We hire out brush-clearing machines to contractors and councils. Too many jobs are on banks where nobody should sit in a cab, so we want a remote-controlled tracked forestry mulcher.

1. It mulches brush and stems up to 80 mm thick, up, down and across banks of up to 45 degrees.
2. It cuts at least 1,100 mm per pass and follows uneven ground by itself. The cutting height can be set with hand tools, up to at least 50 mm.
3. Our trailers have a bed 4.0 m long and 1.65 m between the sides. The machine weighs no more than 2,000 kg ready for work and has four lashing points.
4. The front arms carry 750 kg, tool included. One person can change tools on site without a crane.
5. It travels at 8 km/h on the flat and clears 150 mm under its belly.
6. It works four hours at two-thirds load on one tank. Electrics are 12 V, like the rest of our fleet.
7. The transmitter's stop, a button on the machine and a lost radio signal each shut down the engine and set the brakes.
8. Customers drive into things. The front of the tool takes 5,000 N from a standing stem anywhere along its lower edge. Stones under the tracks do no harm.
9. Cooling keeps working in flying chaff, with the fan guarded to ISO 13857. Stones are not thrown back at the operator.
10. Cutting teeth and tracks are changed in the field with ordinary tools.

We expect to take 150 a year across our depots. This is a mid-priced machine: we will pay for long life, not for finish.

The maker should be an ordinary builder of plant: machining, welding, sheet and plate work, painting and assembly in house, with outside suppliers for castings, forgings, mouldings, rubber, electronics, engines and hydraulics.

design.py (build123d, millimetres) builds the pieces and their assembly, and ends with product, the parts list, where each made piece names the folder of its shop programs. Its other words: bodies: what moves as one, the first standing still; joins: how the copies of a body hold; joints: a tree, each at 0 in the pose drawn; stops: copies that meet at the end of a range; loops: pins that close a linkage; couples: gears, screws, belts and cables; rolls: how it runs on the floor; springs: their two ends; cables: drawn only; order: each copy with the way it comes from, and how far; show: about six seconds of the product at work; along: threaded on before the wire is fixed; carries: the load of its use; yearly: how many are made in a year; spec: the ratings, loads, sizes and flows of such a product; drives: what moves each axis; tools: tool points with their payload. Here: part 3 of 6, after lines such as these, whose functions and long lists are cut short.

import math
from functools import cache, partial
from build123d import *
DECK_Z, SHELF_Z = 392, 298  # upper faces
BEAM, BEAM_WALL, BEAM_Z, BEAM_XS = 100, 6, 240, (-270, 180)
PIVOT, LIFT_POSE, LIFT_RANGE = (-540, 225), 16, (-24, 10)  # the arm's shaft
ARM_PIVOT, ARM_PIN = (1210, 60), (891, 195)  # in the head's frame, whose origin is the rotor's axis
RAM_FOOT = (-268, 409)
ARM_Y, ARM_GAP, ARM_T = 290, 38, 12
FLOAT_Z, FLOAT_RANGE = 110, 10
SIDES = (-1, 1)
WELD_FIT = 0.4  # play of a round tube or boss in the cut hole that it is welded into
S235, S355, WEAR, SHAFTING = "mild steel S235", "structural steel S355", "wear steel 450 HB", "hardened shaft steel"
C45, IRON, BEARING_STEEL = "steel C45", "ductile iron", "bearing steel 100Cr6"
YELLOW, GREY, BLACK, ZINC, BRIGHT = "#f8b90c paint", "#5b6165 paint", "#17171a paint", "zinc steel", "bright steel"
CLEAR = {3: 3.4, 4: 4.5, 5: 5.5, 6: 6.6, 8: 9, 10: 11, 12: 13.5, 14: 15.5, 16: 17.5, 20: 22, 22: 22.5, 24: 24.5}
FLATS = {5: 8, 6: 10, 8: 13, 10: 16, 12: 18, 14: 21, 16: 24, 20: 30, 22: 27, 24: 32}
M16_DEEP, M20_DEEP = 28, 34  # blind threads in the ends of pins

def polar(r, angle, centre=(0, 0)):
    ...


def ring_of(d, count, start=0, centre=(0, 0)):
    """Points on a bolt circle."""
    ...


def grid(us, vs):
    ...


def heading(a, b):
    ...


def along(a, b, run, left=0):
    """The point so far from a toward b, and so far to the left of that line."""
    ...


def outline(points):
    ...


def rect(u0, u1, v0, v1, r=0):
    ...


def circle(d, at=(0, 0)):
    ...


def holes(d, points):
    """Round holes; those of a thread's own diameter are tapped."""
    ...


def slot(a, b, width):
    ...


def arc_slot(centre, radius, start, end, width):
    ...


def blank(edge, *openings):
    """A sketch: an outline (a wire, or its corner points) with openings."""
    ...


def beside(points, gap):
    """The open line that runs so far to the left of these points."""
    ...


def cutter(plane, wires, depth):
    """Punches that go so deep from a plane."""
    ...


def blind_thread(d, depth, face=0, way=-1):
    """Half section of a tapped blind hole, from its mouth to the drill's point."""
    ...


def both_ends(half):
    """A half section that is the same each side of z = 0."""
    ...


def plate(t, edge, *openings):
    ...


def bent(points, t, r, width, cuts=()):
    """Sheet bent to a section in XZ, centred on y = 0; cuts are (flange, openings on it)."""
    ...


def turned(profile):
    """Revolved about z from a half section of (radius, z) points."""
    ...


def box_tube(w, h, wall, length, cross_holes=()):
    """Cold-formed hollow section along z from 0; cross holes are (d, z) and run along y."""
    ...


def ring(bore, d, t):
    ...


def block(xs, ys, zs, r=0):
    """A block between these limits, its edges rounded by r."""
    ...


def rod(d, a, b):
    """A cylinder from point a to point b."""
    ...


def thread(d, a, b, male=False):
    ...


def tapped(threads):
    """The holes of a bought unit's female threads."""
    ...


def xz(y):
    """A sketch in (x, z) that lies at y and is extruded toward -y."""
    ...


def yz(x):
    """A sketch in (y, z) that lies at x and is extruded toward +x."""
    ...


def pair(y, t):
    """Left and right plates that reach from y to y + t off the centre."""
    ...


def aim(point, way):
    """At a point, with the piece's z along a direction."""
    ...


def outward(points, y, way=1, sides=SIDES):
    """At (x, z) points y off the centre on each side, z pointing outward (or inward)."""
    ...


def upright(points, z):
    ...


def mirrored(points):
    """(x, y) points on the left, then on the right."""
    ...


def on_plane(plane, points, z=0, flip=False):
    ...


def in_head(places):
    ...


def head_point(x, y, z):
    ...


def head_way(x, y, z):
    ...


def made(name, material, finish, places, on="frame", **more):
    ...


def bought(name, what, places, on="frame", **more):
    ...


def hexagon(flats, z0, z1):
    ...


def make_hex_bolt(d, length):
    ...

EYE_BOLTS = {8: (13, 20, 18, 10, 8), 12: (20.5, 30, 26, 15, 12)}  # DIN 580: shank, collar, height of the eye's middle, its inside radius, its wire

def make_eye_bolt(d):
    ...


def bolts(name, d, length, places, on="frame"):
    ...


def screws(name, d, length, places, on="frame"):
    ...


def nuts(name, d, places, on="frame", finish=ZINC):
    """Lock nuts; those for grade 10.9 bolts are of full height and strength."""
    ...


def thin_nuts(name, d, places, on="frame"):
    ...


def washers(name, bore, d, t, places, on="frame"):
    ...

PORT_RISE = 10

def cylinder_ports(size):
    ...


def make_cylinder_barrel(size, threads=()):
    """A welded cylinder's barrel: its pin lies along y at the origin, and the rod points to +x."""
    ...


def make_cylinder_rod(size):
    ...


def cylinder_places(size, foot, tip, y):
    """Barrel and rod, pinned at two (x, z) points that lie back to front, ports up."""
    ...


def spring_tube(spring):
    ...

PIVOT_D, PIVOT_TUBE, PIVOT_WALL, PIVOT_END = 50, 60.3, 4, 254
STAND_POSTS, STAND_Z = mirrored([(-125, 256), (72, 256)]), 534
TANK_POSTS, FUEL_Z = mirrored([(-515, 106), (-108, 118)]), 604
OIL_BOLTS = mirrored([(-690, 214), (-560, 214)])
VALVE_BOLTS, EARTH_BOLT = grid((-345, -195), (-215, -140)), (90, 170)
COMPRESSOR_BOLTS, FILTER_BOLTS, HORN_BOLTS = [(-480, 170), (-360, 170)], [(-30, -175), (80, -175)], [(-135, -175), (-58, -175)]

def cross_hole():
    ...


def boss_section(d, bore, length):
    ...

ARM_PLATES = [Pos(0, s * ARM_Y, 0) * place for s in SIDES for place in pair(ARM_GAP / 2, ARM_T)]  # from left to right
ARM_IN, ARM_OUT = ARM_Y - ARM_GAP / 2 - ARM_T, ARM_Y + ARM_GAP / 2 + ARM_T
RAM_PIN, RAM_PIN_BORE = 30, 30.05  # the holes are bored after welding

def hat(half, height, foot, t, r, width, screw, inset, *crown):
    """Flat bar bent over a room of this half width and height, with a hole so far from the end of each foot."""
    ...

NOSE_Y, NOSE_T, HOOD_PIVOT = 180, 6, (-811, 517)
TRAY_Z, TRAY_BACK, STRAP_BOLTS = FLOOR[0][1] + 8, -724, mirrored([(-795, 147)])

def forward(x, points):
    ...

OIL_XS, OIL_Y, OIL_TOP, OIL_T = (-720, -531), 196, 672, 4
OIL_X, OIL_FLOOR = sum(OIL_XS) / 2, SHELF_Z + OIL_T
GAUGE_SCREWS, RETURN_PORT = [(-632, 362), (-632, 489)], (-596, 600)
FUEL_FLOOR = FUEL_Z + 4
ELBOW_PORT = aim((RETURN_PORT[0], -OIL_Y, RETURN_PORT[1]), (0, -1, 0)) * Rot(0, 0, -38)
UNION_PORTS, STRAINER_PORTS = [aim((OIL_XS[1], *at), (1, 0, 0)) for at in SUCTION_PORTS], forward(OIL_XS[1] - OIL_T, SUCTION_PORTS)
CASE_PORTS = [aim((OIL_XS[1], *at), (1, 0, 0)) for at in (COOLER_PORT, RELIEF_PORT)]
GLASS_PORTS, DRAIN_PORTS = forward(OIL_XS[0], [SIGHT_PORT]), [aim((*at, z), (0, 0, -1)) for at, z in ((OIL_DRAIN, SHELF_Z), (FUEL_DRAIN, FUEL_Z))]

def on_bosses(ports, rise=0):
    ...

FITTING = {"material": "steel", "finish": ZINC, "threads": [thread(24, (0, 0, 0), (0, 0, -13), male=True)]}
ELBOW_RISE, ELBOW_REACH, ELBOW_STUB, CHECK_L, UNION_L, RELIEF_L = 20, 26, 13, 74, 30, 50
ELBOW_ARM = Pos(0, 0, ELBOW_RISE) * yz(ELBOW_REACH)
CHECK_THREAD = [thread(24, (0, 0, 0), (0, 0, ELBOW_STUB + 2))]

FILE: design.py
@bought("Return check valve", "in-line check valve 0.5 bar, 60 l/min, M24 x 1.5 swivel nut and hose end", [place * ELBOW_ARM for place in on_bosses([ELBOW_PORT])], material="steel", finish=ZINC, grams=330, threads=CHECK_THREAD)
def make_return_check_valve():  # oil can't run back out of the tank, on any slope, while the filter is off
    with BuildPart() as valve:
        add([hexagon(FLATS[24], 0, 22), turned([(0, 22), (14, 22), (14, 28), (17, 28), (17, CHECK_L), (0, CHECK_L)])])
        add(tapped(CHECK_THREAD), mode=Mode.SUBTRACT)
    return valve.part


def fitting(high, *body):
    """A hexagon on an M24 stem, and what stands on it."""
    with BuildPart() as part:
        add([hexagon(FLATS[24], 0, high), rod(24, (0, 0, -13), (0, 0, 0)), turned([(0, high), *body, (0, body[-1][1])])])
    return part.part


bought("Tank union", "straight hose union M24 x 1.5, with sealing ring", on_bosses(UNION_PORTS + CASE_PORTS[:1]), grams=130, **FITTING)(partial(fitting, 10, (12, 10), (12, UNION_L)))
bought("Case relief valve", "check valve 1.5 bar, 60 l/min, M24 x 1.5, with sealing ring and hose end", on_bosses(CASE_PORTS[1:]), grams=210, **FITTING)(partial(fitting, 30, (12, 30), (12, RELIEF_L)))
bought("Strainer", "suction strainer 46 x 80, 125 micron, 25 l/min, M24 x 1.5", on_bosses(STRAINER_PORTS), grams=120, **FITTING)(partial(fitting, 10, (23, 10), (23, 80)))
bought("Sight glass", "oil sight glass M24 x 1.5, with sealing ring", on_bosses(GLASS_PORTS), grams=45, **FITTING)(partial(fitting, 8, (11, 8), (9, 10)))


@bought("Drain plug", "screw plug DIN908 M24x1.5, steel, hexagon socket 12, with sealing ring", on_bosses(DRAIN_PORTS), grams=60, **FITTING)
def make_drain_plug():
    with BuildPart() as plug:
        add(turned([(0, -13), (12, -13), (12, 0), (14.5, 0), (14.5, 5), (0, 5)]))
        add(hexagon(12, -3, 5), mode=Mode.SUBTRACT)
    return plug.part


GAUGE_T, GAUGE_SEAL, GAUGE_WAY = 14, (10.7, 16, 1.5), 5
GAUGE_Y = OIL_Y + GAUGE_SEAL[2]


@bought("Level gauge", "oil level gauge with level switch and temperature sender, hollow screws 127 apart", [xz(-GAUGE_Y)], material="aluminium", finish="bright aluminium", grams=190)
def make_level_gauge():
    (x, low), (_, high) = GAUGE_SCREWS
    with BuildPart() as gauge:
        extrude(blank(rect(x - 18, x + 18, low - 25, high + 25, 6), *holes(CLEAR[10], GAUGE_SCREWS)), amount=GAUGE_T)
        add([*cutter(Plane.XY.offset(GAUGE_T), [slot((x, low + 28), (x, high - 28), 14)], -3), rod(GAUGE_WAY, (x, low, GAUGE_T / 2), (x, high, GAUGE_T / 2))], mode=Mode.SUBTRACT)
    return gauge.part


GAUGE_BOSS = (10, 22, 12)


@made("Gauge boss", S355, GREY, outward(GAUGE_SCREWS, OIL_Y - OIL_T, -1, [-1]))
def make_gauge_boss():
    return ring(*GAUGE_BOSS)


@bought("Gauge bolt", "hollow screw M10 x 30 for a level gauge", outward(GAUGE_SCREWS, GAUGE_Y + GAUGE_T + GAUGE_SEAL[2], sides=[-1]), material="steel", finish=ZINC, threads=[thread(10, (0, 0, -14), (0, 0, -30), male=True)])
def make_gauge_bolt():
    cross = -GAUGE_SEAL[2] - GAUGE_T / 2
    with BuildPart() as bolt:
        add(make_hex_bolt(10, 30))
        add([rod(GAUGE_WAY, (0, 0, -30), (0, 0, cross + 3)), rod(3, (0, -6, cross), (0, 6, cross))], mode=Mode.SUBTRACT)
    return bolt.part


bought("Gauge seal", "bonded seal M10, 10.7 x 16 x 1.5, steel and nbr", [place for y in (OIL_Y, GAUGE_Y + GAUGE_T) for place in outward(GAUGE_SCREWS, y, sides=[-1])], material="steel", finish=ZINC)(partial(ring, *GAUGE_SEAL))
bolts("Oil tank bolt", 8, 12, upright(OIL_BOLTS, OIL_FLOOR))
bolts("Fuel tank bolt", 8, 20, upright(TANK_POSTS, FUEL_FLOOR))
FOOT_T = 6


def footed(points, screw, *lumps, margin=12, t=FOOT_T):
    """A bought unit on a foot that takes screws at these points."""
    xs, ys = zip(*points)
    with BuildPart() as unit:
        extrude(blank(rect(min(xs) - margin, max(xs) + margin, min(ys) - margin, max(ys) + margin, 4), *holes(CLEAR[screw], points)), amount=t)
        add(list(lumps))
    return unit.part


ON_SHELF = [Pos(0, 0, SHELF_Z)]
# The unloader sends the gear pump's oil back freely until a cylinder is worked. Lift float opens both sides of the lift cylinders to the tank through a throttle,
# so that the skids follow the ground. The brakes are let off by the travel pump's charge pressure, and drain when their valve loses its current.
VALVES = ("valve block with 12 V solenoid valves for unloader, lift, lift float, flap and brake release, a charge-pressure inlet for the brakes, "
          "200 bar relief, load-holding valves, throttles, and 40 bar reliefs on the tool ports")


@bought("Valve block", VALVES, ON_SHELF, material="steel", finish="#2f5a3c paint", grams=9500)
def make_valve_block():
    return footed(VALVE_BOLTS, 8, block((-325, -215), (-228, -125), (0, 150), 4), *[block((x - 17, x + 17), (-226, -130), (140, 225), 5) for x in (-306, -270, -234)])


@bought("Air compressor", "air compressor 12 V 100 W with a normally open solenoid dump valve, for the fan's blade pitch", ON_SHELF, material="aluminium", finish=BLACK, grams=1900)
def make_air_compressor():  # one relay runs it and shuts the valve; when that drops, the fan is vented and cools again
    return footed(COMPRESSOR_BOLTS, 8, rod(70, (-462, 170, 39), (-378, 170, 39)), rod(44, (-440, 170, 40), (-440, 170, 120)), block((-422, -388), (158, 182), (84, 112), 3))


@bought("Hydraulic filter", "spin-on return filter 10 micron, with head, bypass and blockage switch", ON_SHELF, material="steel", finish=BLACK, grams=1600)
def make_hydraulic_filter():
    return footed(FILTER_BOLTS, 8, block((-12, 62), (-215, -135), (0, 50), 5), rod(76, (25, -175, 45), (25, -175, 190)))


@bought("Horn", "horn 12 V 4 A, 110 dB", ON_SHELF, material="steel", finish=BLACK, grams=220)
def make_horn():
    return footed(HORN_BOLTS, 8, block((-98, -94), (-187, -163), (0, 60)), rod(80, (-110, -175, 95), (-80, -175, 95)))


bolts("Unit bolt", 8, 16, upright(VALVE_BOLTS + COMPRESSOR_BOLTS + FILTER_BOLTS + HORN_BOLTS, SHELF_Z + FOOT_T))
BATTERY_XS, BATTERY_Y, BATTERY_H = (-825, -728), 125, 156  # in the nose, where it lifts out under the open hood
BATTERY_TOP, TERMINALS, TERMINAL_H = TRAY_Z + BATTERY_H, mirrored([(-748, 100)]), 14  # minus, plus


@bought("Battery", "AGM starter battery 12 V 34 Ah, 400 A cold, with a 300 A terminal fuse and terminal boots", [Pos()], material="PP", finish="black plastic", grams=9000)
def make_battery():
    with BuildPart() as battery:
        add(block(BATTERY_XS, (-BATTERY_Y, BATTERY_Y), (TRAY_Z, BATTERY_TOP), 5))
        add(cutter(Plane.XY.offset(BATTERY_TOP), holes(22, TERMINALS), TERMINAL_H))
    return battery.part


@made("Battery stop", S355, GREY, [yz(BATTERY_XS[0] - 3.5), yz(BATTERY_XS[1] + 0.5)])
def make_battery_stop():
    return plate(3, rect(-100, 100, TRAY_Z, TRAY_Z + 14))


STRAP_W, STRAP_T, STRAP_BEND, STRAP_FOOT = 35, 3, 4.5, 36
STRAP_HOLE = BATTERY_Y + STRAP_FOOT - STRAP_BOLTS[1][1]  # from each end
BATTERY_STRAP = (BATTERY_Y, BATTERY_H, STRAP_FOOT, STRAP_T, STRAP_BEND, STRAP_W, 8, STRAP_HOLE)


@made("Battery strap", S235, GREY, [Pos(STRAP_BOLTS[0][0], 0, TRAY_Z) * Rot(0, 0, 90)])
def make_battery_strap():
    return hat(*BATTERY_STRAP)


bolts("Strap bolt", 8, 12, upright(STRAP_BOLTS, TRAY_Z + STRAP_T))
bought("Earth lug", "tinned cable lug 25 mm2, M8", upright([EARTH_BOLT], SHELF_Z), material="copper", finish="tin-plated copper", grams=12)(
    partial(footed, [(0, 0)], 8, block((9, 34), (-5, 5), (0, 10), 2), margin=11, t=3))
bolts("Earth bolt", 8, 12, upright([EARTH_BOLT], SHELF_Z + 3))

# ================================================================ control box
RAIL_Z = STAND_Z + 10
BOX_XS, BOX_Y, BOX_Z, BOX_EAVE, BOX_TOP, BOX_RIDGE, BOX_T = (-92, 104), 285, 700, 892, 940, 215, 2
BOX_X = sum(BOX_XS) / 2
BOX_BOLTS, LOOM_HOLE, LOOM_D = grid((-55, 67), (-225, 225)), (36, 17), 70
HOOD_FOOT = (-146, 306)
THROTTLE_AT, SEPARATOR_AT, HANGER_T = (40, -255), (6, 247), 4  # both hang under the stand
THROTTLE_SCREWS, SEPARATOR_SCREWS = [(-14, -10), (-14, 10), (-34, 0)], grid((-40, 40), (0,))
PANEL_T, STAND_T, LID_BAR, SEAL_T, SEAL_GAP = 6, 5, 16, 3, 2  # the lid bars stop the lid when its foam is squeezed by a third

PANEL_Z = BOX_Z + BOX_T + PANEL_T
LID_SCREWS = grid((BOX_XS[0] + BOX_T + LID_BAR / 2, BOX_XS[1] - BOX_T - LID_BAR / 2), (-170, 170))
DISPLAY_AT, DISPLAY_SCREWS = (-12, 828), grid((-58, 58), (-42, 42))
ISOLATOR_AT, BEACON_AT, STOP_AT, AERIAL_AT = (40, 820), (0, -90), (0, 10), (10, 90)
BOARD_AT, BOARD_SIZE, BOARD_HOLES = (BOX_X, -105), (130, 170), grid((-60, 60), (-80, 0, 80))
BOARD_T = 1.6
BOARD_PLUGS = {"supply": (-42, 73), "radio": (25, 75), "valves": (52, -28), "relays": (-55, -32), "sensors": (-8, -75), "tilt": (12, -75), "display": (27, -75), "throttle": (40, 75)}
RECEIVER_SCREWS, FUSE_SCREWS, TILT_SCREWS = [(-62, 90), (74, 90)], [(-62, 170), (74, 170)], [(-25, -222), (37, -222)]
ACROSS = Pos(BOX_X, 0, 0) * Rot(0, 0, 90)  # for sections that are bent across the machine


def across(points):
    """(x, y) points as seen on a floor that is bent across the machine, from its middle."""
    return [(y, BOX_X - x) for x, y in points]


def shifted(points, du, dv=0):
    return [(u + du, v + dv) for u, v in points]


HANGER_SCREWS = shifted(THROTTLE_SCREWS, *THROTTLE_AT) + shifted(SEPARATOR_SCREWS, *SEPARATOR_AT)


@made("Stand rail", S355, GREY, [Pos(0, 0, RAIL_Z) * Rot(180, 0, 0), Pos(0, 0, STAND_Z)])
def make_stand_rail():
    edge = [(-164, 238, 6), (118, 238, 6), (118, 293, 6), (-124, 293, 6), (-124, 324, 6), (-164, 324, 6)]
    return plate(10, edge, *holes(CLEAR[10], STAND_POSTS[2:]), circle(8, HOOD_FOOT))


@made("Stand", S235, GREY, [ACROSS])
def make_stand():
    section = [(BOX_Y, RAIL_Z), (BOX_Y, BOX_Z), (-BOX_Y, BOX_Z), (-BOX_Y, RAIL_Z)]
    tall = BOX_Z - RAIL_Z
    top = [(CLEAR[8], BOX_BOLTS), (LOOM_D, [LOOM_HOLE]), (5, HANGER_SCREWS)]
    openings = [wire for d, points in top for wire in holes(d, [(BOX_Y - y, BOX_X - x) for x, y in points])]
    return bent(section, STAND_T, 6, BOX_XS[1] - BOX_XS[0], [(0, [rect(34, tall - 42, -68, 68, 18)]), (1, openings), (2, [rect(42, tall - 34, -68, 68, 18)])])


def under_stand(at):
    return [Pos(*at, BOX_Z - STAND_T) * Rot(180, 0, 0)]


THROTTLE_L, THROTTLE_DROP = 105, 25


@bought("Throttle actuator", "electric throttle actuator 12 V 2 A with CAN input, 40 mm stroke, return spring and Bowden cable, IP67", under_stand(THROTTLE_AT), material="aluminium", finish="bright aluminium", grams=520)
def make_throttle_actuator():
    body = [(0, 0), (18, 0), (20, 2), (20, 62), (17, 62), (17, 66), (20, 66), (20, 86), (8, 92), (6, THROTTLE_L), (0, THROTTLE_L)]
    return footed(THROTTLE_SCREWS, 5, block((-8, 56), (-14, 14), (0, 12)), Pos(0, 0, THROTTLE_DROP) * yz(0) * turned(body), margin=8, t=HANGER_T)


@bought("Water separator", "fuel pre-filter with water bowl", under_stand(SEPARATOR_AT), material="aluminium", finish="bright aluminium", grams=600)
def make_water_separator():
    return footed(SEPARATOR_SCREWS, 5, turned([(0, 0), (20, 0), (30, 10), (30, 58), (27, 60), (27, 105), (16, 122), (6, 122), (6, 130), (0, 130)]), t=HANGER_T)


screws("Hanger screw", 5, 8, [aim((*at, BOX_Z - STAND_T - HANGER_T), (0, 0, -1)) for at in HANGER_SCREWS])
bolts("Stand bolt", 10, 25, upright(STAND_POSTS, RAIL_Z))
LID_EAVE = along((BOX_Y, BOX_EAVE), (BOX_RIDGE, BOX_TOP), -5)
LID = [(-LID_EAVE[0], LID_EAVE[1]), (-BOX_RIDGE, BOX_TOP), (BOX_RIDGE, BOX_TOP), LID_EAVE]  # its underside
LID_W = BOX_XS[1] - BOX_XS[0] + 8
WALL_RIDGE, WALL_EAVE = beside(LID, -SEAL_GAP)[2], BOX_EAVE - SEAL_GAP / math.cos(math.radians(heading(*LID[2:])))


@made("Control box", S235, YELLOW, [ACROSS])
def make_control_box():
    section = [(-BOX_Y, WALL_EAVE), (-BOX_Y, BOX_Z), (BOX_Y, BOX_Z), (BOX_Y, WALL_EAVE)]
    u, v = WALL_EAVE - DISPLAY_AT[1], BOX_X - DISPLAY_AT[0]
    left = [rect(u - 36, u + 36, v - 50, v + 50, 3), *holes(CLEAR[4], [(u + dz, v + dx) for dx, dz in DISPLAY_SCREWS])]
    floor = [*holes(CLEAR[8], shifted(across(BOX_BOLTS), BOX_Y)), *holes(LOOM_D, shifted(across([LOOM_HOLE]), BOX_Y))]
    right = [circle(22.3, (ISOLATOR_AT[1] - BOX_Z, BOX_X - ISOLATOR_AT[0]))]
    return bent(section, BOX_T, 2, BOX_XS[1] - BOX_XS[0] - 2 * BOX_T, [(0, left), (1, floor), (2, right)])


@made("Box wall", S235, YELLOW, [yz(BOX_XS[0]), yz(BOX_XS[1] - BOX_T)])
def make_box_wall():
    return plate(BOX_T, [(-BOX_Y, BOX_Z, 4), (BOX_Y, BOX_Z, 4), (BOX_Y, WALL_EAVE), WALL_RIDGE, (-WALL_RIDGE[0], WALL_RIDGE[1]), (-BOX_Y, WALL_EAVE)])


@made("Lid bar", S235, YELLOW, upright([(x, 0) for x, _ in LID_SCREWS[::2]], BOX_TOP - 6))
def make_lid_bar():
    return plate(6, rect(-LID_BAR / 2, LID_BAR / 2, -200, 200), *holes(6, [(0, y) for _, y in LID_SCREWS[:2]]))


@made("Box lid", S235, YELLOW, [ACROSS])
def make_box_lid():
    top = [(CLEAR[6], LID_SCREWS), (CLEAR[10], [BEACON_AT, AERIAL_AT]), (22.3, [STOP_AT])]
    return bent(LID, BOX_T, 2, LID_W, [(1, [wire for d, points in top for wire in holes(d, shifted(across(points), BOX_RIDGE))])])


@bought("Lid seal", "self-adhesive EPDM foam tape 6 x 3", [ACROSS], material="foam", finish="black rubber", grams=5)
def make_lid_seal():
    inside = (BOX_XS[1] - BOX_XS[0]) / 2 - BOX_T
    with BuildPart() as seal:
        extrude(Plane.XZ * blank([(*LID[1], 2), (*LID[2], 2), LID[3], *beside(LID, -SEAL_T)[::-1], LID[0]]), amount=LID_W / 2, both=True)
        add(block((BOX_T + 1 - BOX_Y, BOX_Y - BOX_T - 1), (-inside, inside), (BOX_Z, BOX_TOP + 1)), mode=Mode.SUBTRACT)
    return seal.part


bought("Lid washer", "NYLON M6", upright(LID_SCREWS, BOX_TOP + BOX_T))(partial(ring, 6.4, 12, 1.6))
screws("Lid screw", 6, 10, upright(LID_SCREWS, BOX_TOP + BOX_T + 1.6))
STANDOFFS = shifted(BOARD_HOLES, *BOARD_AT)
BOARD_Z = BOX_Z + BOX_T + 12


@made("Electrics panel", S235, ZINC, [Pos(0, 0, BOX_Z + BOX_T)])
def make_electrics_panel():
    return plate(PANEL_T, rect(-72, 84, -246, 246, 8), *holes(CLEAR[8], BOX_BOLTS), circle(LOOM_D, LOOM_HOLE), *holes(4.2, STANDOFFS), *holes(5, RECEIVER_SCREWS + FUSE_SCREWS + TILT_SCREWS))


bolts("Box bolt", 8, 25, upright(BOX_BOLTS, PANEL_Z))
nuts("Box nut", 8, [aim((*at, BOX_Z - STAND_T), (0, 0, -1)) for at in BOX_BOLTS])
bought("Standoff", "STANDOFF M3x12", upright(STANDOFFS, BOX_Z + BOX_T))(partial(ring, 3, 4.2, 12))
screws("Board screw", 3, 6, upright(STANDOFFS, BOARD_Z + BOARD_T))


@made("Controller board", "FR4", "green", [Pos(*BOARD_AT, BOARD_Z)])
def make_controller_board():
    w, h = BOARD_SIZE
    return plate(BOARD_T, rect(-w / 2, w / 2, -h / 2, h / 2), *holes(3.2, BOARD_HOLES))


# Each cable that leaves the box, with its diameter: four in the middle of the seal, and the rest round them.
LOOM_SIZES = {"starter": 11, "battery": 11, "valves": 10, "engine": 12, "lamp": 6, "solenoid": 6, "alternator": 8, "glow": 6, "earth": 8, "compressor": 6, "coil 4": 5, "coil 5": 5, "coil 6": 5,
              "fuel level": 5, "gauge": 5, "horn": 6, "pressure": 5, "coil 3": 5, "coil 2": 5, "coil 1": 5, "filter": 5, "throttle": 6, "fuel stop": 5}
LOOM_WAYS = dict(zip(LOOM_SIZES, ring_of(21, 4, 45) + ring_of(52, 19)))


@bought("Loom grommet", "rubber multi-cable seal for a 70 mm hole, 23 gripping ways, IP65", [Pos(*LOOM_HOLE, PANEL_Z)], material="rubber", finish="black rubber", grams=60)
def make_loom_grommet():
    r, wall = LOOM_D / 2, PANEL_T + BOX_T + STAND_T
    with BuildPart() as seal:
        add(turned([(0, -wall - 2), (r + 1, -wall - 2), (r + 1, -wall), (r, -wall), (r, 0), (r + 3, 0), (r + 3, 3), (0, 3)]))
        add(cutter(Plane.XY.offset(3), [circle(d, LOOM_WAYS[name]) for name, d in LOOM_SIZES.items()], -wall - 5), mode=Mode.SUBTRACT)
    return seal.part


ON_PANEL = [Pos(0, 0, PANEL_Z)]


@bought("Radio receiver", "radio receiver 433 MHz with CAN output and two force-guided stop relays, 12 V 3 W, IP67", ON_PANEL, material="PA6", finish="#e07a1a plastic", grams=550)
def make_radio_receiver():
    return footed(RECEIVER_SCREWS, 5, block((-48, 60), (56, 125), (0, 48), 4), margin=8, t=3)


@bought("Fuse box", "fuse and relay box 12 V, with 60 A main fuse, 8 blade fuses, two 40 A stop relays in series and 6 relays", ON_PANEL, material="PA6", finish="black plastic", grams=480)
def make_fuse_box():
    return footed(FUSE_SCREWS, 5, block((-48, 60), (135, 205), (0, 62), 4), margin=8, t=3)


@bought("Tilt sensor", "two-axis tilt sensor with CAN output, 12 V 0.5 W", ON_PANEL, material="aluminium", finish=BLACK, grams=140)
def make_tilt_sensor():
    return footed(TILT_SCREWS, 5, block((-14, 26), (-242, -202), (0, 26), 3), margin=8, t=3)


screws("Panel screw", 5, 8, upright(RECEIVER_SCREWS + FUSE_SCREWS + TILT_SCREWS, PANEL_Z + 3))
DISPLAY_THREADS = [thread(4, (u, v, 0), (u, v, 6)) for u, v in DISPLAY_SCREWS]


@bought("Display", "CAN display 4.3 inch, 12 V 3 W, IP67", outward([DISPLAY_AT], BOX_Y, sides=[-1]), material="PC", finish="#5f6368 plastic", grams=320, threads=DISPLAY_THREADS)
def make_display():
    with BuildPart() as display:
        extrude(blank(rect(-66, 66, -52, 52, 6)), amount=8)
        extrude(blank(rect(-49, 49, -35, 35, 3)), amount=-30)
        add(cutter(Plane.XY.offset(8), [rect(-50, 50, -36, 36, 2)], -1.5) + tapped(DISPLAY_THREADS), mode=Mode.SUBTRACT)
    return display.part


screws("Display screw", 4, 6, outward(shifted(DISPLAY_SCREWS, *DISPLAY_AT), BOX_Y - BOX_T, -1, [-1]))
LID_Z = BOX_TOP + BOX_T


def stem(d, length):
    return [thread(d, (0, 0, 0), (0, 0, -length), male=True)]


@bought("Stop button", "emergency stop switch 12 V 10 A, M22 stem, 40 mm head, 2 NC", upright([STOP_AT], LID_Z), material="PA6", finish="red plastic", grams=60, threads=stem(22, 14))
def make_stop_button():
    return turned([(0, -46), (10, -46), (10, -14), (11, -14), (11, 0), (15, 0), (15, 11), (9, 11), (9, 20), (20, 20), (20, 30, 5), (0, 34)])


@bought("Beacon", "low LED warning beacon 12 V 5 W, M10 stud", upright([BEACON_AT], LID_Z), material="PC", finish="#d8141c plastic", grams=120, threads=stem(10, 16))
def make_beacon():
    return turned([(0, -16), (5, -16), (5, 0), (42, 0), (42, 12), (38, 14), (36, 38, 10), (0, 40)])


@bought("Aerial", "stub aerial 433 MHz, M10 base", upright([AERIAL_AT], LID_Z), material="brass", finish=BRIGHT, grams=45, threads=stem(10, 16))
def make_aerial():
    return turned([(0, -16), (5, -16), (5, 0), (11, 0), (11, 12), (6, 16), (6, 30), (3, 34), (3, 48), (0, 48)])


@bought("Isolator", "battery isolator switch 12 V 200 A, M22 stem", outward([ISOLATOR_AT], BOX_Y, sides=[1]), material="PA6", finish="red plastic", grams=150, threads=stem(22, 14))
def make_isolator():
    with BuildPart() as switch:
        add(turned([(0, -50), (10, -50), (10, -14), (11, -14), (11, 0), (24, 0), (22, 10), (0, 10)]))
        add(block((-5, 5), (-22, 22), (6, 28), 3))
    return switch.part


thin_nuts("Panel nut", 22, [aim((*STOP_AT, BOX_TOP), (0, 0, -1)), *outward([ISOLATOR_AT], BOX_Y - BOX_T, -1, [1])])
nuts("Lid nut", 10, [aim((*at, BOX_TOP), (0, 0, -1)) for at in (BEACON_AT, AERIAL_AT)])

# ================================================================ hood
HOOD_RANGE = 80  # it tilts forward until its nose rests on the nose guard, 20 degrees past its balance
HOOD_T, HOOD_BEND, HOOD_Z, HOOD_BACK = 2, 3, 550, -110
NOSE_TOP, NOSE_RAKE = Vector(-760, 140, 723), 0.4  # the nose leans back by 0.4 to 1
HOOD_RIDGE, HOOD_EAVE, HOOD_TAPER = Vector(HOOD_BACK, 175, 917), Vector(HOOD_BACK, 285, 815), 0.131
HOOD_NOTCH = [(-634, HOOD_Z - 5), (-397, HOOD_Z - 5), (-397, HOOD_Z), (-580, 648, 30), (-630, 622, 30)]


def nose_point(z):
    """Where the hood's right side meets the nose, at height z."""
    x = NOSE_TOP.X - NOSE_RAKE * (NOSE_TOP.Z - z)
    return Vector(x, HOOD_EAVE.Y - HOOD_TAPER * (HOOD_BACK - x), z)


def nose_eave():
    """The nose's corner that keeps the hood's chamfer flat."""
    normal, low = (HOOD_RIDGE - NOSE_TOP).cross(HOOD_EAVE - HOOD_RIDGE), nose_point(HOOD_Z)
    rise = nose_point(HOOD_Z + 1) - low
    return low + rise * (normal.dot(NOSE_TOP - low) / normal.dot(rise))


RIGHT_CREASES = [(NOSE_TOP, HOOD_RIDGE), (nose_eave(), HOOD_EAVE), (nose_point(HOOD_Z), Vector(HOOD_BACK, HOOD_EAVE.Y, HOOD_Z))]
CREASES = [[Vector(p.X, -p.Y, p.Z) for p in crease] for crease in RIGHT_CREASES[::-1]] + RIGHT_CREASES  # each from nose to back, left to right
NOSE_PLANE = Plane((NOSE_TOP.X, 0, NOSE_TOP.Z), (0, -1, 0), (-1, 0, NOSE_RAKE))
NOSE_EDGE = [tuple(NOSE_PLANE.to_local_coords(front))[:2] for front, _ in CREASES]
GRILLE_SCREWS = [(s * u, v) for s in SIDES for u, v in ((128, -16), (180, -75), (172, -168), (60, -168))]


@made("Hood", S235, YELLOW, [Pos()], "hood")
def make_hood():
    normals = [(a[1] - a[0]).cross(b[0] - a[0]).normalized() for a, b in zip(CREASES, CREASES[1:])]

    def tangent(k, toward):
        """Where the bend on crease k runs out into the facet toward a neighbouring crease."""
        if k in (0, len(CREASES) - 1):
            return CREASES[k]
        back = (HOOD_BEND + HOOD_T) * math.tan(math.radians(normals[k - 1].get_angle(normals[k])) / 2)
        axis = (CREASES[k][1] - CREASES[k][0]).normalized()
        return [p + (q - p) * (back / (q - p).cross(axis).length) for p, q in zip(CREASES[k], CREASES[toward])]

    with BuildPart() as hood:
        for k, normal in enumerate(normals):
            a, b = tangent(k, k + 1), tangent(k + 1, k)
            extrude(Face(Wire.make_polygon([*a, *b[::-1]])), amount=HOOD_T, dir=-normal)
            if k:
                axis, before = (a[1] - a[0]).normalized(), tangent(k, k - 1)
                start, end = a[0] + axis * max(0, (before[0] - a[0]).dot(axis)), a[1] + axis * min(0, (before[1] - a[1]).dot(axis))
                edge = Face(Wire.make_polygon([start, end, end - normal * HOOD_T, start - normal * HOOD_T]))
                spin = normal.cross(normals[k - 1])
                revolve(edge, Axis(start - normal * (HOOD_BEND + HOOD_T), spin), normal.get_angle(normals[k - 1]))
        side = Plane(CREASES[0][1], CREASES[0][1] - CREASES[0][0], normals[0])
        notch = [((x - HOOD_BACK) * math.hypot(1, HOOD_TAPER), z - HOOD_Z, *r) for x, z, *r in HOOD_NOTCH]
        add(cutter(side, [outline(notch)], -HOOD_T), mode=Mode.SUBTRACT)
    return hood.part


@made("Nose frame", S235, YELLOW, [Location(NOSE_PLANE)], "hood")
def make_nose_frame():
    window = [(s * u, v, 8) for s, half in ((1, 1), (-1, -1)) for u, v in ((165, -155), (168, -78), (122, -28))[::half]]
    return plate(3, NOSE_EDGE, outline(window), *holes(CLEAR[5], GRILLE_SCREWS))


@made("Grille", "stainless steel 304", "#8d8a84 paint", on_plane(NOSE_PLANE, [(0, 0)], 3), "hood")
def make_grille():
    edge = [(s * u, v, 5) for s, half in ((1, 1), (-1, -1)) for u, v in ((184, -179), (190, -70), (136, -6))[::half]]
    vents = [(u + 7 * (row % 2), -32 - 12 * row) for row in range(11) for u in range(-168, 169, 14)]
    return plate(1.5, edge, *holes(9, [(u, v) for u, v in vents if abs(u) < min(163, 94 - 0.9 * v)]), *holes(CLEAR[5], GRILLE_SCREWS))


screws("Grille screw", 5, 12, on_plane(NOSE_PLANE, GRILLE_SCREWS, 4.5), "hood")
nuts("Grille nut", 5, on_plane(NOSE_PLANE, GRILLE_SCREWS, flip=True), "hood")
LUG_T, HOOD_BUSH, FOOT_BODIES = 5, (14, 7, 22, 4), ["left foot bolt", "right foot bolt"]  # the bush: diameter and length, and those of its flange


@made("Hood lug", S235, YELLOW, pair(NOSE_Y + 1, LUG_T), "hood")
def make_hood_lug():
    low, high, (x, z) = nose_point(HOOD_Z), nose_point(HOOD_Z + 11), HOOD_PIVOT
    return plate(LUG_T, [(low.X, low.Z), (x - 16, z - 16, 14), (x + 16, z - 16, 14), (x + 16, high.Z, 5), (high.X, high.Z)], circle(HOOD_BUSH[0] + 0.3, HOOD_PIVOT))


def flanged_sleeve(bore, d, length, flange, t):
    """A pin that a bolt through it clamps to a plate at z = 0."""
    return [(bore / 2, 0), (d / 2 - 0.3, 0), (d / 2, 0.3), (d / 2, length), (flange / 2, length), (flange / 2, length + t), (bore / 2, length + t)]


@made("Hood bush", C45, ZINC, outward([HOOD_PIVOT], NOSE_Y))
def make_hood_bush():
    return turned(flanged_sleeve(8.5, *HOOD_BUSH))


@made("Hood foot", S235, YELLOW, [Pos(0, 0, HOOD_Z) * Rot(180, 0, 0), Pos(0, 0, RAIL_Z)], "hood")
def make_hood_foot():
    return plate(HOOD_Z - RAIL_Z, rect(-164, -128, 272, 324, 5), circle(CLEAR[8], HOOD_FOOT))


# A gas spring lifts the hood and holds it open against wind and slope
STRUT = {"bore": 15, "rod": 8, "closed": 185, "stroke": 100, "tube": 18, "pin": 8, "boss": 16, "eye": 10, "neck": 20, "base": 4, "piston": 8, "gland": 9, "front": 142}
STRUT_NAME, STRUT_Y, STRUT_TOP, STRUT_FOOT, STRUT_PIN, STRUT_LUG_T = "gas spring with eyes 8/18, stroke 100, length 285, 700 N", -143, (-732, 706), (-738, 519), 12, 6
STRUT_TUBE, STRUT_ROD = cylinder_places(STRUT, STRUT_TOP, STRUT_FOOT, STRUT_Y)
bought("Strut barrel", STRUT_NAME, [STRUT_TUBE], "strut barrel", material="steel", finish=BLACK, grams=108)(partial(make_cylinder_barrel, STRUT))
bought("Strut rod", STRUT_NAME, [STRUT_ROD], "strut rod", material="steel, hard chromed", finish="chrome", grams=76)(partial(make_cylinder_rod, STRUT))


def under_chamfer(x, y):
    """The point of the hood's inner face that lies over (x, y)."""
    normal = (HOOD_RIDGE - NOSE_TOP).cross(HOOD_EAVE - HOOD_RIDGE).normalized()
    return x, NOSE_TOP.Z - (HOOD_T + normal.X * (x - NOSE_TOP.X) + normal.Y * (abs(y) - NOSE_TOP.Y)) / normal.Z


@made("Upper strut lug", S235, YELLOW, [xz(STRUT_Y - STRUT_PIN / 2)], "hood")
def make_upper_strut_lug():
    (x, z), y = STRUT_TOP, STRUT_Y - STRUT_PIN / 2 - STRUT_LUG_T
    return plate(STRUT_LUG_T, [under_chamfer(x - 14, y), (x - 14, z - 12, 10), (x + 12, z - 12, 10), under_chamfer(x + 50, y)], circle(6, STRUT_TOP))


@made("Lower strut lug", S235, GREY, [xz(STRUT_Y + STRUT_PIN / 2 + STRUT_LUG_T)])
def make_lower_strut_lug():
    x, z = STRUT_FOOT
    return plate(STRUT_LUG_T, [(OIL_XS[0], z + 20), (x - 12, z + 10, 9), (x - 12, z - 10, 9), (OIL_XS[0], z - 30)], circle(6, STRUT_FOOT))


@bought("Strut screw", "shoulder screw 8 x 12, M6, ISO 7379, 12.9", [aim((x, STRUT_Y + s * STRUT_PIN / 2, z), (0, -s, 0)) for (x, z), s in zip((STRUT_TOP, STRUT_FOOT), SIDES)], ["hood", "frame"],
        material="steel", finish="blackened steel", threads=[thread(6, (0, 0, 0), (0, 0, -11), male=True)])
def make_strut_screw():
    with BuildPart() as screw:
        add(turned([(0, -11), (3, -11), (3, 0), (4, 0), (4, STRUT_PIN), (6.5, STRUT_PIN), (6.5, STRUT_PIN + 5.5), (0, STRUT_PIN + 5.5)]))
        add(hexagon(4, STRUT_PIN + 2, STRUT_PIN + 5.5), mode=Mode.SUBTRACT)
    return screw.part


bolts("Hood pivot bolt", 8, 30, outward([HOOD_PIVOT], NOSE_Y + HOOD_BUSH[1] + HOOD_BUSH[3]))
nuts("Hood pivot nut", 8, outward([HOOD_PIVOT], NOSE_Y - NOSE_T, -1))
bolts("Hood foot bolt", 8, 16, upright(mirrored([HOOD_FOOT]), HOOD_Z), FOOT_BODIES)


# ================================================================ lift arm, in the head's frame
FACE_X, FACE_T = 591, 20
ARM_FRONT = FACE_X + FACE_T
BOSS_IN, BOSS_OUT, PIVOT_BOSS = PIVOT_END + 1, ARM_OUT + 4, 80
PIVOT_BUSH, FLOAT_BUSH = (PIVOT_D, 55, 30), (80, 85, 40)
GUIDE_R, GUIDE_D, GUIDE_PLAY = 190, 32, 1  # the float's guide bushes
ARM_TUBE, ARM_TUBE_AT = 80, (700, 50)
UPPER_HITCH_BOLTS, SOCKET_HOLE = grid((-155, 155), [182]), 38  # a socket reaches these through face plate and float plate
BRACKET_X, BRACKET_T, BRACKET_Z = 790, 10, 250
COUPLERS = {"Small": [(-312, 362), (-268, 362), (-302, 292), (-264, 292), (290, 285)], "Large": [(318, 358), (262, 358)]}
COUPLER_THREAD = {"Small": 22, "Large": 24}
SPRING_Y, SPRING_X, SPRING_TOP = ARM_OUT + 5, 512, 285


@made("Arm plate", S355, GREY, in_head(ARM_PLATES), "arm")
def make_arm_plate(bore=RAM_PIN_BORE):
    x, z = ARM_PIVOT
    edge = [(ARM_FRONT, 3), (x + 57, 3, 54), (x + 57, z + 55, 54), (1093, 113, 100), (948, 146, 50), (922, 238, 40), (850, BRACKET_Z, 60), (742, BRACKET_Z, 30), (676, 183, 30), (ARM_FRONT, 183)]
    window = outline([(692, 112, 14), (722, 178, 14), (822, 194, 14), (862, 135, 14), (856, 103, 14)])
    return plate(ARM_T, edge, window, circle(PIVOT_BOSS + WELD_FIT, ARM_PIVOT), circle(bore, ARM_PIN))


def greased_boss(d, bore, length):
    """A boss for two bushes, tapped between them on its +x side for a grease nipple."""
    with BuildPart() as boss:
        add(turned(boss_section(d, bore, length)))
        add(rod(6, (0, 0, length / 2), (d, 0, length / 2)), mode=Mode.SUBTRACT)
    return boss.part


@made("Pivot boss", S355, GREY, in_head(outward([ARM_PIVOT], BOSS_IN)), "arm")
def make_pivot_boss():  # both are bored in line after welding
    return greased_boss(PIVOT_BOSS, PIVOT_BUSH[1], BOSS_OUT - BOSS_IN)


def bush(size):
    return ring(size[0] + 0.06, *size[1:])


BUSH = {"material": "mild steel strip with sintered bronze and a lining with grease pockets", "finish": "tin-plated steel"}
bought("Pivot bush", "wrapped composite bush 50 x 55 x 30", in_head([place for s in SIDES for y, way in ((BOSS_IN + 31, -1), (BOSS_OUT - 31, 1)) for place in outward([ARM_PIVOT], y, way, [s])]), "arm", grams=95, **BUSH)(partial(bush, PIVOT_BUSH))
PIVOT_HALF = BOSS_OUT + 1


@made("Pivot shaft", SHAFTING, BRIGHT, outward([PIVOT], 0, sides=[-1]))
def make_pivot_shaft():  # a cross bolt keeps it still, so that the arm turns in its greased bushes
    r = PIVOT_D / 2
    with BuildPart() as shaft:
        add(turned(both_ends([(r, PIVOT_HALF - 2), (r - 1, PIVOT_HALF), *blind_thread(16, M16_DEEP, PIVOT_HALF)])))
        add(cross_hole(), mode=Mode.SUBTRACT)
    return shaft.part


bolts("Cross bolt", 12, 80, [aim((PIVOT[0] + PIVOT_TUBE / 2, 0, PIVOT[1]), (1, 0, 0))])
nuts("Cross nut", 12, [aim((PIVOT[0] - PIVOT_TUBE / 2, 0, PIVOT[1]), (-1, 0, 0))])  # tightened to 20 N m only, so that the tube stays round
washers("Pivot washer", 17, 70, 6, outward([PIVOT], PIVOT_HALF))
bolts("Pivot bolt", 16, 30, outward([PIVOT], PIVOT_HALF + 6))


@made("Face plate", S355, GREY, in_head([yz(FACE_X)]), "arm")
def make_face_plate():
    swing = FLOAT_RANGE - math.degrees(GUIDE_PLAY / GUIDE_R)
    slots = [arc_slot((0, FLOAT_Z), GUIDE_R, middle - swing, middle + swing, GUIDE_D + 2 * GUIDE_PLAY) for middle in (0, 180)]
    edge = [(-ARM_OUT - 10, -6, 8), (ARM_OUT + 10, -6, 8), (ARM_OUT + 10, 110), (ARM_OUT, 120), (ARM_OUT, 192, 8), (240, 218, 30), (-240, 218, 30), (-ARM_OUT, 192, 8), (-ARM_OUT, 120), (-ARM_OUT - 10, 110)]
    return plate(FACE_T, edge, circle(FLOAT_BUSH[0] + 0.3, (0, FLOAT_Z)), *slots, *holes(SOCKET_HOLE, UPPER_HITCH_BOLTS))


@made("Arm tube", S355, GREY, in_head([aim((ARM_TUBE_AT[0], ARM_IN, ARM_TUBE_AT[1]), (0, -1, 0))]), "arm")
def make_arm_tube():
    return box_tube(ARM_TUBE, ARM_TUBE, BEAM_WALL, 2 * ARM_IN)


HITCH_X, HITCH_T, FLOAT_X, FLOAT_T, THRUST_T = 455, 15, 568, 20, 3
FLOAT_BOSS_X, FLOAT_PIN_END = 395, ARM_TUBE_AT[0] - ARM_TUBE / 2
FLOAT_PIN = FLOAT_PIN_END - FLOAT_BOSS_X + 1


def on_float(x, way=-1, ys=(0,)):
    return in_head([aim((x, y, FLOAT_Z), (way, 0, 0)) for y in ys])


@made("Float pin", S355, BRIGHT, on_float(FLOAT_PIN_END), "arm")
def make_float_pin():  # it has no shoulder, and is held at two places: in the face plate and between the ribs
    r = (FLOAT_BUSH[0] - 0.02) / 2
    return turned([(0, 0), (r - 1, 0), (r, 1), (r, FLOAT_PIN - 2), (r - 1, FLOAT_PIN), *blind_thread(20, M20_DEEP, FLOAT_PIN)])


@made("Face rib", S355, GREY, in_head(pair(FLOAT_BUSH[0] / 2, ARM_T)), "arm")
def make_face_rib():
    low, top, back = ARM_TUBE_AT[1] - ARM_TUBE / 2, ARM_TUBE_AT[1] + ARM_TUBE / 2, FLOAT_PIN_END + ARM_TUBE - 2 * BEAM_WALL
    return plate(ARM_T, [(ARM_FRONT, low), (FLOAT_PIN_END, low), (FLOAT_PIN_END, top), (back, top), (back, top + 12), (ARM_FRONT + 15, 200), (ARM_FRONT, 200)])


washers("Float washer", 21, 100, 10, on_float(FLOAT_PIN_END - FLOAT_PIN), "arm")
bolts("Float bolt", 20, 40, on_float(FLOAT_PIN_END - FLOAT_PIN - 10), "arm")


@made("Thrust ring", "acetal (POM)", "black plastic", on_float(FACE_X), "arm")
def make_thrust_ring():
    return ring(FLOAT_BUSH[0] + 0.4, 210, THRUST_T)


@made("Spring horn", S355, GREY, in_head(pair(ARM_OUT, 10)), "arm")
def make_spring_horn():
    edge = [(620, 128, 6), (672, 128, 6), (672, 176, 6), (585, SPRING_TOP + 44, 30), (SPRING_X - 15, SPRING_TOP + 44, 15), (SPRING_X - 15, SPRING_TOP - 15, 14),
            (SPRING_X + 15, SPRING_TOP - 15, 14), (SPRING_X + 15, SPRING_TOP + 6, 5), (556, SPRING_TOP + 6, 15)]
    return plate(10, edge, circle(16, (SPRING_X, SPRING_TOP)))


def coupler_bracket(s):
    ports = [circle(CLEAR[COUPLER_THREAD[size]], at) for size, points in COUPLERS.items() for at in points if at[0] * s > 0]
    return plate(BRACKET_T, [(s * y, z, r) for y, z, r in ((ARM_IN - 8, BRACKET_Z, 0), (ARM_OUT + 8, BRACKET_Z, 0), (348, 300, 20), (348, 396, 18), (236, 396, 18), (236, 300, 20))], *ports)


@made("Left coupler bracket", S355, GREY, in_head([yz(BRACKET_X)]), "arm")
def make_left_coupler_bracket():
    return coupler_bracket(-1)


@made("Right coupler bracket", S355, GREY, in_head([yz(BRACKET_X)]), "arm")
def make_right_coupler_bracket():
    return coupler_bracket(1)


COUPLER_NOSE, COUPLER_TAIL = {"Small": 190, "Large": 225}, 95


def quick_coupler(size):
    """Both halves, coupled, with their hose ferrules; z = 0 bears on the bracket."""
    r, body, nose = COUPLER_THREAD[size] / 2, {"Small": 16, "Large": 23}[size], COUPLER_NOSE[size]
    steps = [(body, 0, 0.09), (body - 4, 0.09, 0.16), (body, 0.16, 0.42), (body - 3, 0.42, 0.5), (body - 1, 0.5, 0.58), (body - 7, 0.58, 0.64), (body - 3, 0.64, 0.73), (body - 8, 0.73, 0.78), (body - 4.5, 0.78, 1)]
    return turned([(0, -COUPLER_TAIL), (r - 1, -COUPLER_TAIL), (r - 1, -52), (r - 3, -50), (r - 3, -40), (r - 1, -40), (r - 1, -22), (r, -22), (r, 0), *[(radius, share * nose) for radius, *span in steps for share in span], (0, nose)])


for size, bore, grams in (("Small", "3/8", 420), ("Large", "3/4", 1100)):
    bought(f"{size} coupler", f"flat-face quick coupling {bore} inch, ISO 16028, bulkhead M{COUPLER_THREAD[size]} x 1.5", in_head(forward(BRACKET_X, COUPLERS[size])), "arm",
           material="steel", finish=ZINC, grams=grams, threads=stem(COUPLER_THREAD[size], 22))(partial(quick_coupler, size))
    thin_nuts(f"{size} coupler nut", COUPLER_THREAD[size], in_head([aim((BRACKET_X + BRACKET_T, y, z), (1, 0, 0)) for y, z in COUPLERS[size]]), "arm")

DUST_CAPS, CAP_H, TETHER_D = [(681, -352, 282), (650, 290, 244)], 38, 5  # where each hangs on its tether


@bought("Dust cap", "dust cap for a quick coupling, on a tether", in_head([Pos(*at) for at in DUST_CAPS]), "arm", material="PVC", finish="#23477f plastic", grams=15)
def make_dust_cap():
    with BuildPart() as cap:
        add(turned([(0, -8), (17, -11), (18, -CAP_H), (15.5, -CAP_H), (15, -13), (0, -13)]))
        add(yz(-2) * plate(4, [(-9, -12), (9, -12), (7, 7, 6), (-7, 7, 6)], circle(TETHER_D + 0.4)))
    return cap.part


# ---------------------------------------------------------------- lift cylinders and relief springs
# The cylinders pull to lift, and the ends of their stroke are the arm's stops.
LIFT_RAM = {"bore": 63, "rod": 32, "closed": 505, "stroke": 110, "tube": 75, "pin": RAM_PIN, "boss": 60, "eye": 35, "neck": 42, "base": 113, "piston": 48, "gland": 58, "front": 371, "port": 24.7, "port at": 68}
LIFT_CYLINDER = "hydraulic cylinder 63/32 x 110, 505 closed, bushed and greased eye ends for 30 mm pins, 210 bar"
RAM_TIP = tuple(head_point(ARM_PIN[0], 0, ARM_PIN[1]))[::2]
LIFT_BARRELS, LIFT_RODS = zip(*[cylinder_places(LIFT_RAM, RAM_FOOT, RAM_TIP, s * ARM_Y) for s in SIDES])
LIFT_PORTS = [(x, 0, LIFT_RAM["tube"] / 2 + PORT_RISE) for x in cylinder_ports(LIFT_RAM)]
PORT_THREADS = [{**thread(16, (x, y, z), (x, y, z - 13)), "pitch": 1.5} for x, y, z in LIFT_PORTS]
bought("Lift barrel", LIFT_CYLINDER, LIFT_BARRELS, ["left barrel", "right barrel"], material="steel", finish=GREY, grams=6200, threads=PORT_THREADS)(partial(make_cylinder_barrel, LIFT_RAM, PORT_THREADS))
bought("Lift rod", LIFT_CYLINDER, LIFT_RODS, ["left rod", "right rod"], material="steel, hard chromed", finish="chrome", grams=3800)(partial(make_cylinder_rod, LIFT_RAM))
BURST_RISE, BURST_REACH = 30, 70
BURST_PLACES = [barrel * Pos(*port) * Rot(0, 0, turn) for barrel, turns in zip(LIFT_BARRELS, ((195, 190), (145, 170))) for port, turn in zip(LIFT_PORTS, turns)]


@bought("Burst valve", "hose burst valve M16 x 1.5, 25 l/min, in an adjustable hose elbow", BURST_PLACES, ["left barrel", "right barrel"], material="steel", finish=ZINC, grams=170,
        threads=[{**stem(16, 11)[0], "pitch": 1.5}])
def make_burst_valve():  # it shuts if its hose tears, and the arm stays up
    with BuildPart() as valve:
        add([hexagon(22, 0, 9), turned([(0, -11), (8, -11), (8, 9), (10, 9), (10, BURST_RISE + 7), (7, BURST_RISE + 10), (0, BURST_RISE + 10)])])
        with Locations(Pos(0, 0, BURST_RISE) * yz(0)):
            add([hexagon(19, 18, 32), turned([(0, 0), (7, 0), (7, 38), (9.5, 38), (9.5, BURST_REACH), (0, BURST_REACH)])])
    return valve.part


PIN_L, PIN_BODIES = ARM_OUT - ARM_IN + 0.5, ["frame", "arm"]
PIN_HEAD, PIN_HEAD_T, PIN_FLAT, PIN_THREAD = 45, 5, 18, 24
PIN_PLACES = [Location(Plane((x, s * ARM_OUT, z), down, (0, s, 0))) for (x, z), down in ((RAM_FOOT, (0, 0, -1)), (RAM_TIP, head_way(0, 0, -1))) for s in SIDES]


@made("Cylinder pin", C45, BRIGHT, PIN_PLACES, PIN_BODIES)
def make_cylinder_pin():  # the flat on its head bears on a stop, so that the cylinder's eye turns on it and the plates don't wear
    r, head = RAM_PIN / 2, PIN_HEAD / 2
    with BuildPart() as pin:
        add(turned([*blind_thread(12, PIN_THREAD, -PIN_L, 1)[::-1], (r - 1, -PIN_L), (r, 2 - PIN_L), (r, 0), (head, 0), (head, PIN_HEAD_T), *blind_thread(12, PIN_THREAD, PIN_HEAD_T)]))
        add(block((PIN_FLAT, head), (-head, head), (0, PIN_HEAD_T)), mode=Mode.SUBTRACT)
    return pin.part


@made("Pin stop", S355, GREY, PIN_PLACES, PIN_BODIES)
def make_pin_stop():
    return plate(PIN_HEAD_T, rect(PIN_FLAT + 0.3, PIN_FLAT + 8, -13, 13))


PIN_TAILS = [place * aim((0, 0, -PIN_L), (0, 0, -1)) for place in PIN_PLACES]
washers("Inner pin washer", 13, 45, 5, PIN_TAILS, PIN_BODIES)
bolts("Pin bolt", 12, 25, [place * Pos(0, 0, 5) for place in PIN_TAILS], PIN_BODIES)
_, _, EYE_RISE, EYE_HOLE, _ = EYE_BOLTS[12]
RELIEF_Y = ARM_OUT + PIN_HEAD_T + EYE_RISE
CHAIN_PITCH, CHAIN_LINKS, CHAIN_WIRE, CHAIN_DROP = 32, 5, 7, -25
CHAIN_START = EYE_HOLE - 0.5  # the inside of the first link's end
RELIEF_SPRING = {"wire": 7, "outer": 48, "active_coils": 32, "free_length": 306, "fitted_length": 347, "ends": "hooks"}
CHAIN_HOOK = polar(CHAIN_START + CHAIN_PITCH * CHAIN_LINKS - 4.5, CHAIN_DROP, RAM_TIP)
RELIEF_RISE = heading(CHAIN_HOOK, RAM_FOOT)
RELIEF_ENDS = [[(x, s * RELIEF_Y, z) for x, z in (polar(RELIEF_SPRING["fitted_length"], RELIEF_RISE, CHAIN_HOOK), CHAIN_HOOK)] for s in SIDES]
PULLS = [Pos(x, s * RELIEF_Y, z) * Rot(0, -pull, 0) for (x, z), pull in ((RAM_FOOT, RELIEF_RISE + 180), (RAM_TIP, CHAIN_DROP)) for s in SIDES]  # at each eye, x along its chain
bought("Pin eye bolt", "eye bolt DIN580 M12, 340 kg", [pull * Rot(-90 * s, 0, 0) * Pos(0, 0, -EYE_RISE) for pull, s in zip(PULLS, 2 * SIDES)], PIN_BODIES,
       grams=180, threads=stem(12, EYE_BOLTS[12][0]), material="steel", finish=ZINC)(partial(make_eye_bolt, 12))

def link_chain(links):
    def oval(grow):
        return slot((6.2, 0), (CHAIN_PITCH - 6.2, 0), 12.4 + 2 * grow)

    with BuildPart() as chain:
        for k in range(links):
            add(Pos(CHAIN_START + k * CHAIN_PITCH, 0, 0) * Rot(90 * (1 - k % 2), 0, 0) * Pos(0, 0, -CHAIN_WIRE / 2) * plate(CHAIN_WIRE, oval(CHAIN_WIRE), oval(0)))
    return chain.part


bought("Relief chain", f"long-link chain 7 mm, {CHAIN_LINKS} links, with a connecting link", PULLS[2:], "arm", material="steel", finish="blackened steel", grams=160)(partial(link_chain, CHAIN_LINKS))
bought("Spring link", "chain quick link 7 mm, with a screw gate", PULLS[:2], material="steel", finish="blackened steel", grams=32)(partial(link_chain, 1))


def spring_place(a, b, hooks):
    """From a toward b, with both hooks in the plane that holds this direction."""
    way = (Vector(b) - Vector(a)).normalized()
    return Location(Plane(a, way.cross(Vector(hooks)).cross(way), way))


@made("Relief spring", "spring steel", "#6b655e paint", [spring_place(*ends, (0, 1, 0)) for ends in RELIEF_ENDS])
def make_relief_spring():
    return spring_tube(RELIEF_SPRING)


# ================================================================ hitch
HITCH_BOLTS = grid((-222, 222), [-25]) + UPPER_HITCH_BOLTS
RIB_Y, RIB_T, HITCH_BAR, HITCH_BAR_D = 120, 10, (505, 315), 30
HITCH_LOW = -45
FLOAT_BOSS = 110


@made("Hitch plate", S355, BLACK, in_head([yz(HITCH_X)]), "head")
def make_hitch_plate():
    edge = [(-256, HITCH_LOW), (256, HITCH_LOW), (256, 200, 20), (150, 245, 20), (-150, 245, 20), (-256, 200, 20)]
    return plate(HITCH_T, edge, circle(FLOAT_BOSS + WELD_FIT, (0, FLOAT_Z)), *holes(CLEAR[16], HITCH_BOLTS))


@made("Hitch rib", S355, BLACK, in_head(pair(RIB_Y, RIB_T)), "head")
def make_hitch_rib():
    front = HITCH_X + HITCH_T
    return plate(RIB_T, [(front, HITCH_LOW), (550, HITCH_LOW), (FLOAT_X, 0), (FLOAT_X, 250, 20), (535, 347, 20), (front, 347, 20)], circle(HITCH_BAR_D + 0.4, HITCH_BAR))


@made("Hitch bar", S355, BLACK, in_head([aim((HITCH_BAR[0], 190, HITCH_BAR[1]), (0, -1, 0))]), "head")
def make_hitch_bar():
    return plate(380, circle(HITCH_BAR_D))


@made("Float plate", S355, BLACK, in_head([yz(FLOAT_X)]), "head")
def make_float_plate():
    return plate(FLOAT_T, rect(-232, 232, 0, 2 * FLOAT_Z, 45), circle(FLOAT_BOSS + WELD_FIT, (0, FLOAT_Z)), *holes(20, [(s * GUIDE_R, FLOAT_Z) for s in SIDES]), *holes(SOCKET_HOLE, UPPER_HITCH_BOLTS))


FLOAT_BOSS_L = FLOAT_X + FLOAT_T - FLOAT_BOSS_X


@made("Float boss", S355, BLACK, [place * Rot(0, 0, 90) for place in on_float(FLOAT_BOSS_X, 1)], "head")
def make_float_boss():  # bored after welding; its nose centres the head
    return greased_boss(FLOAT_BOSS, FLOAT_BUSH[1], FLOAT_BOSS_L)
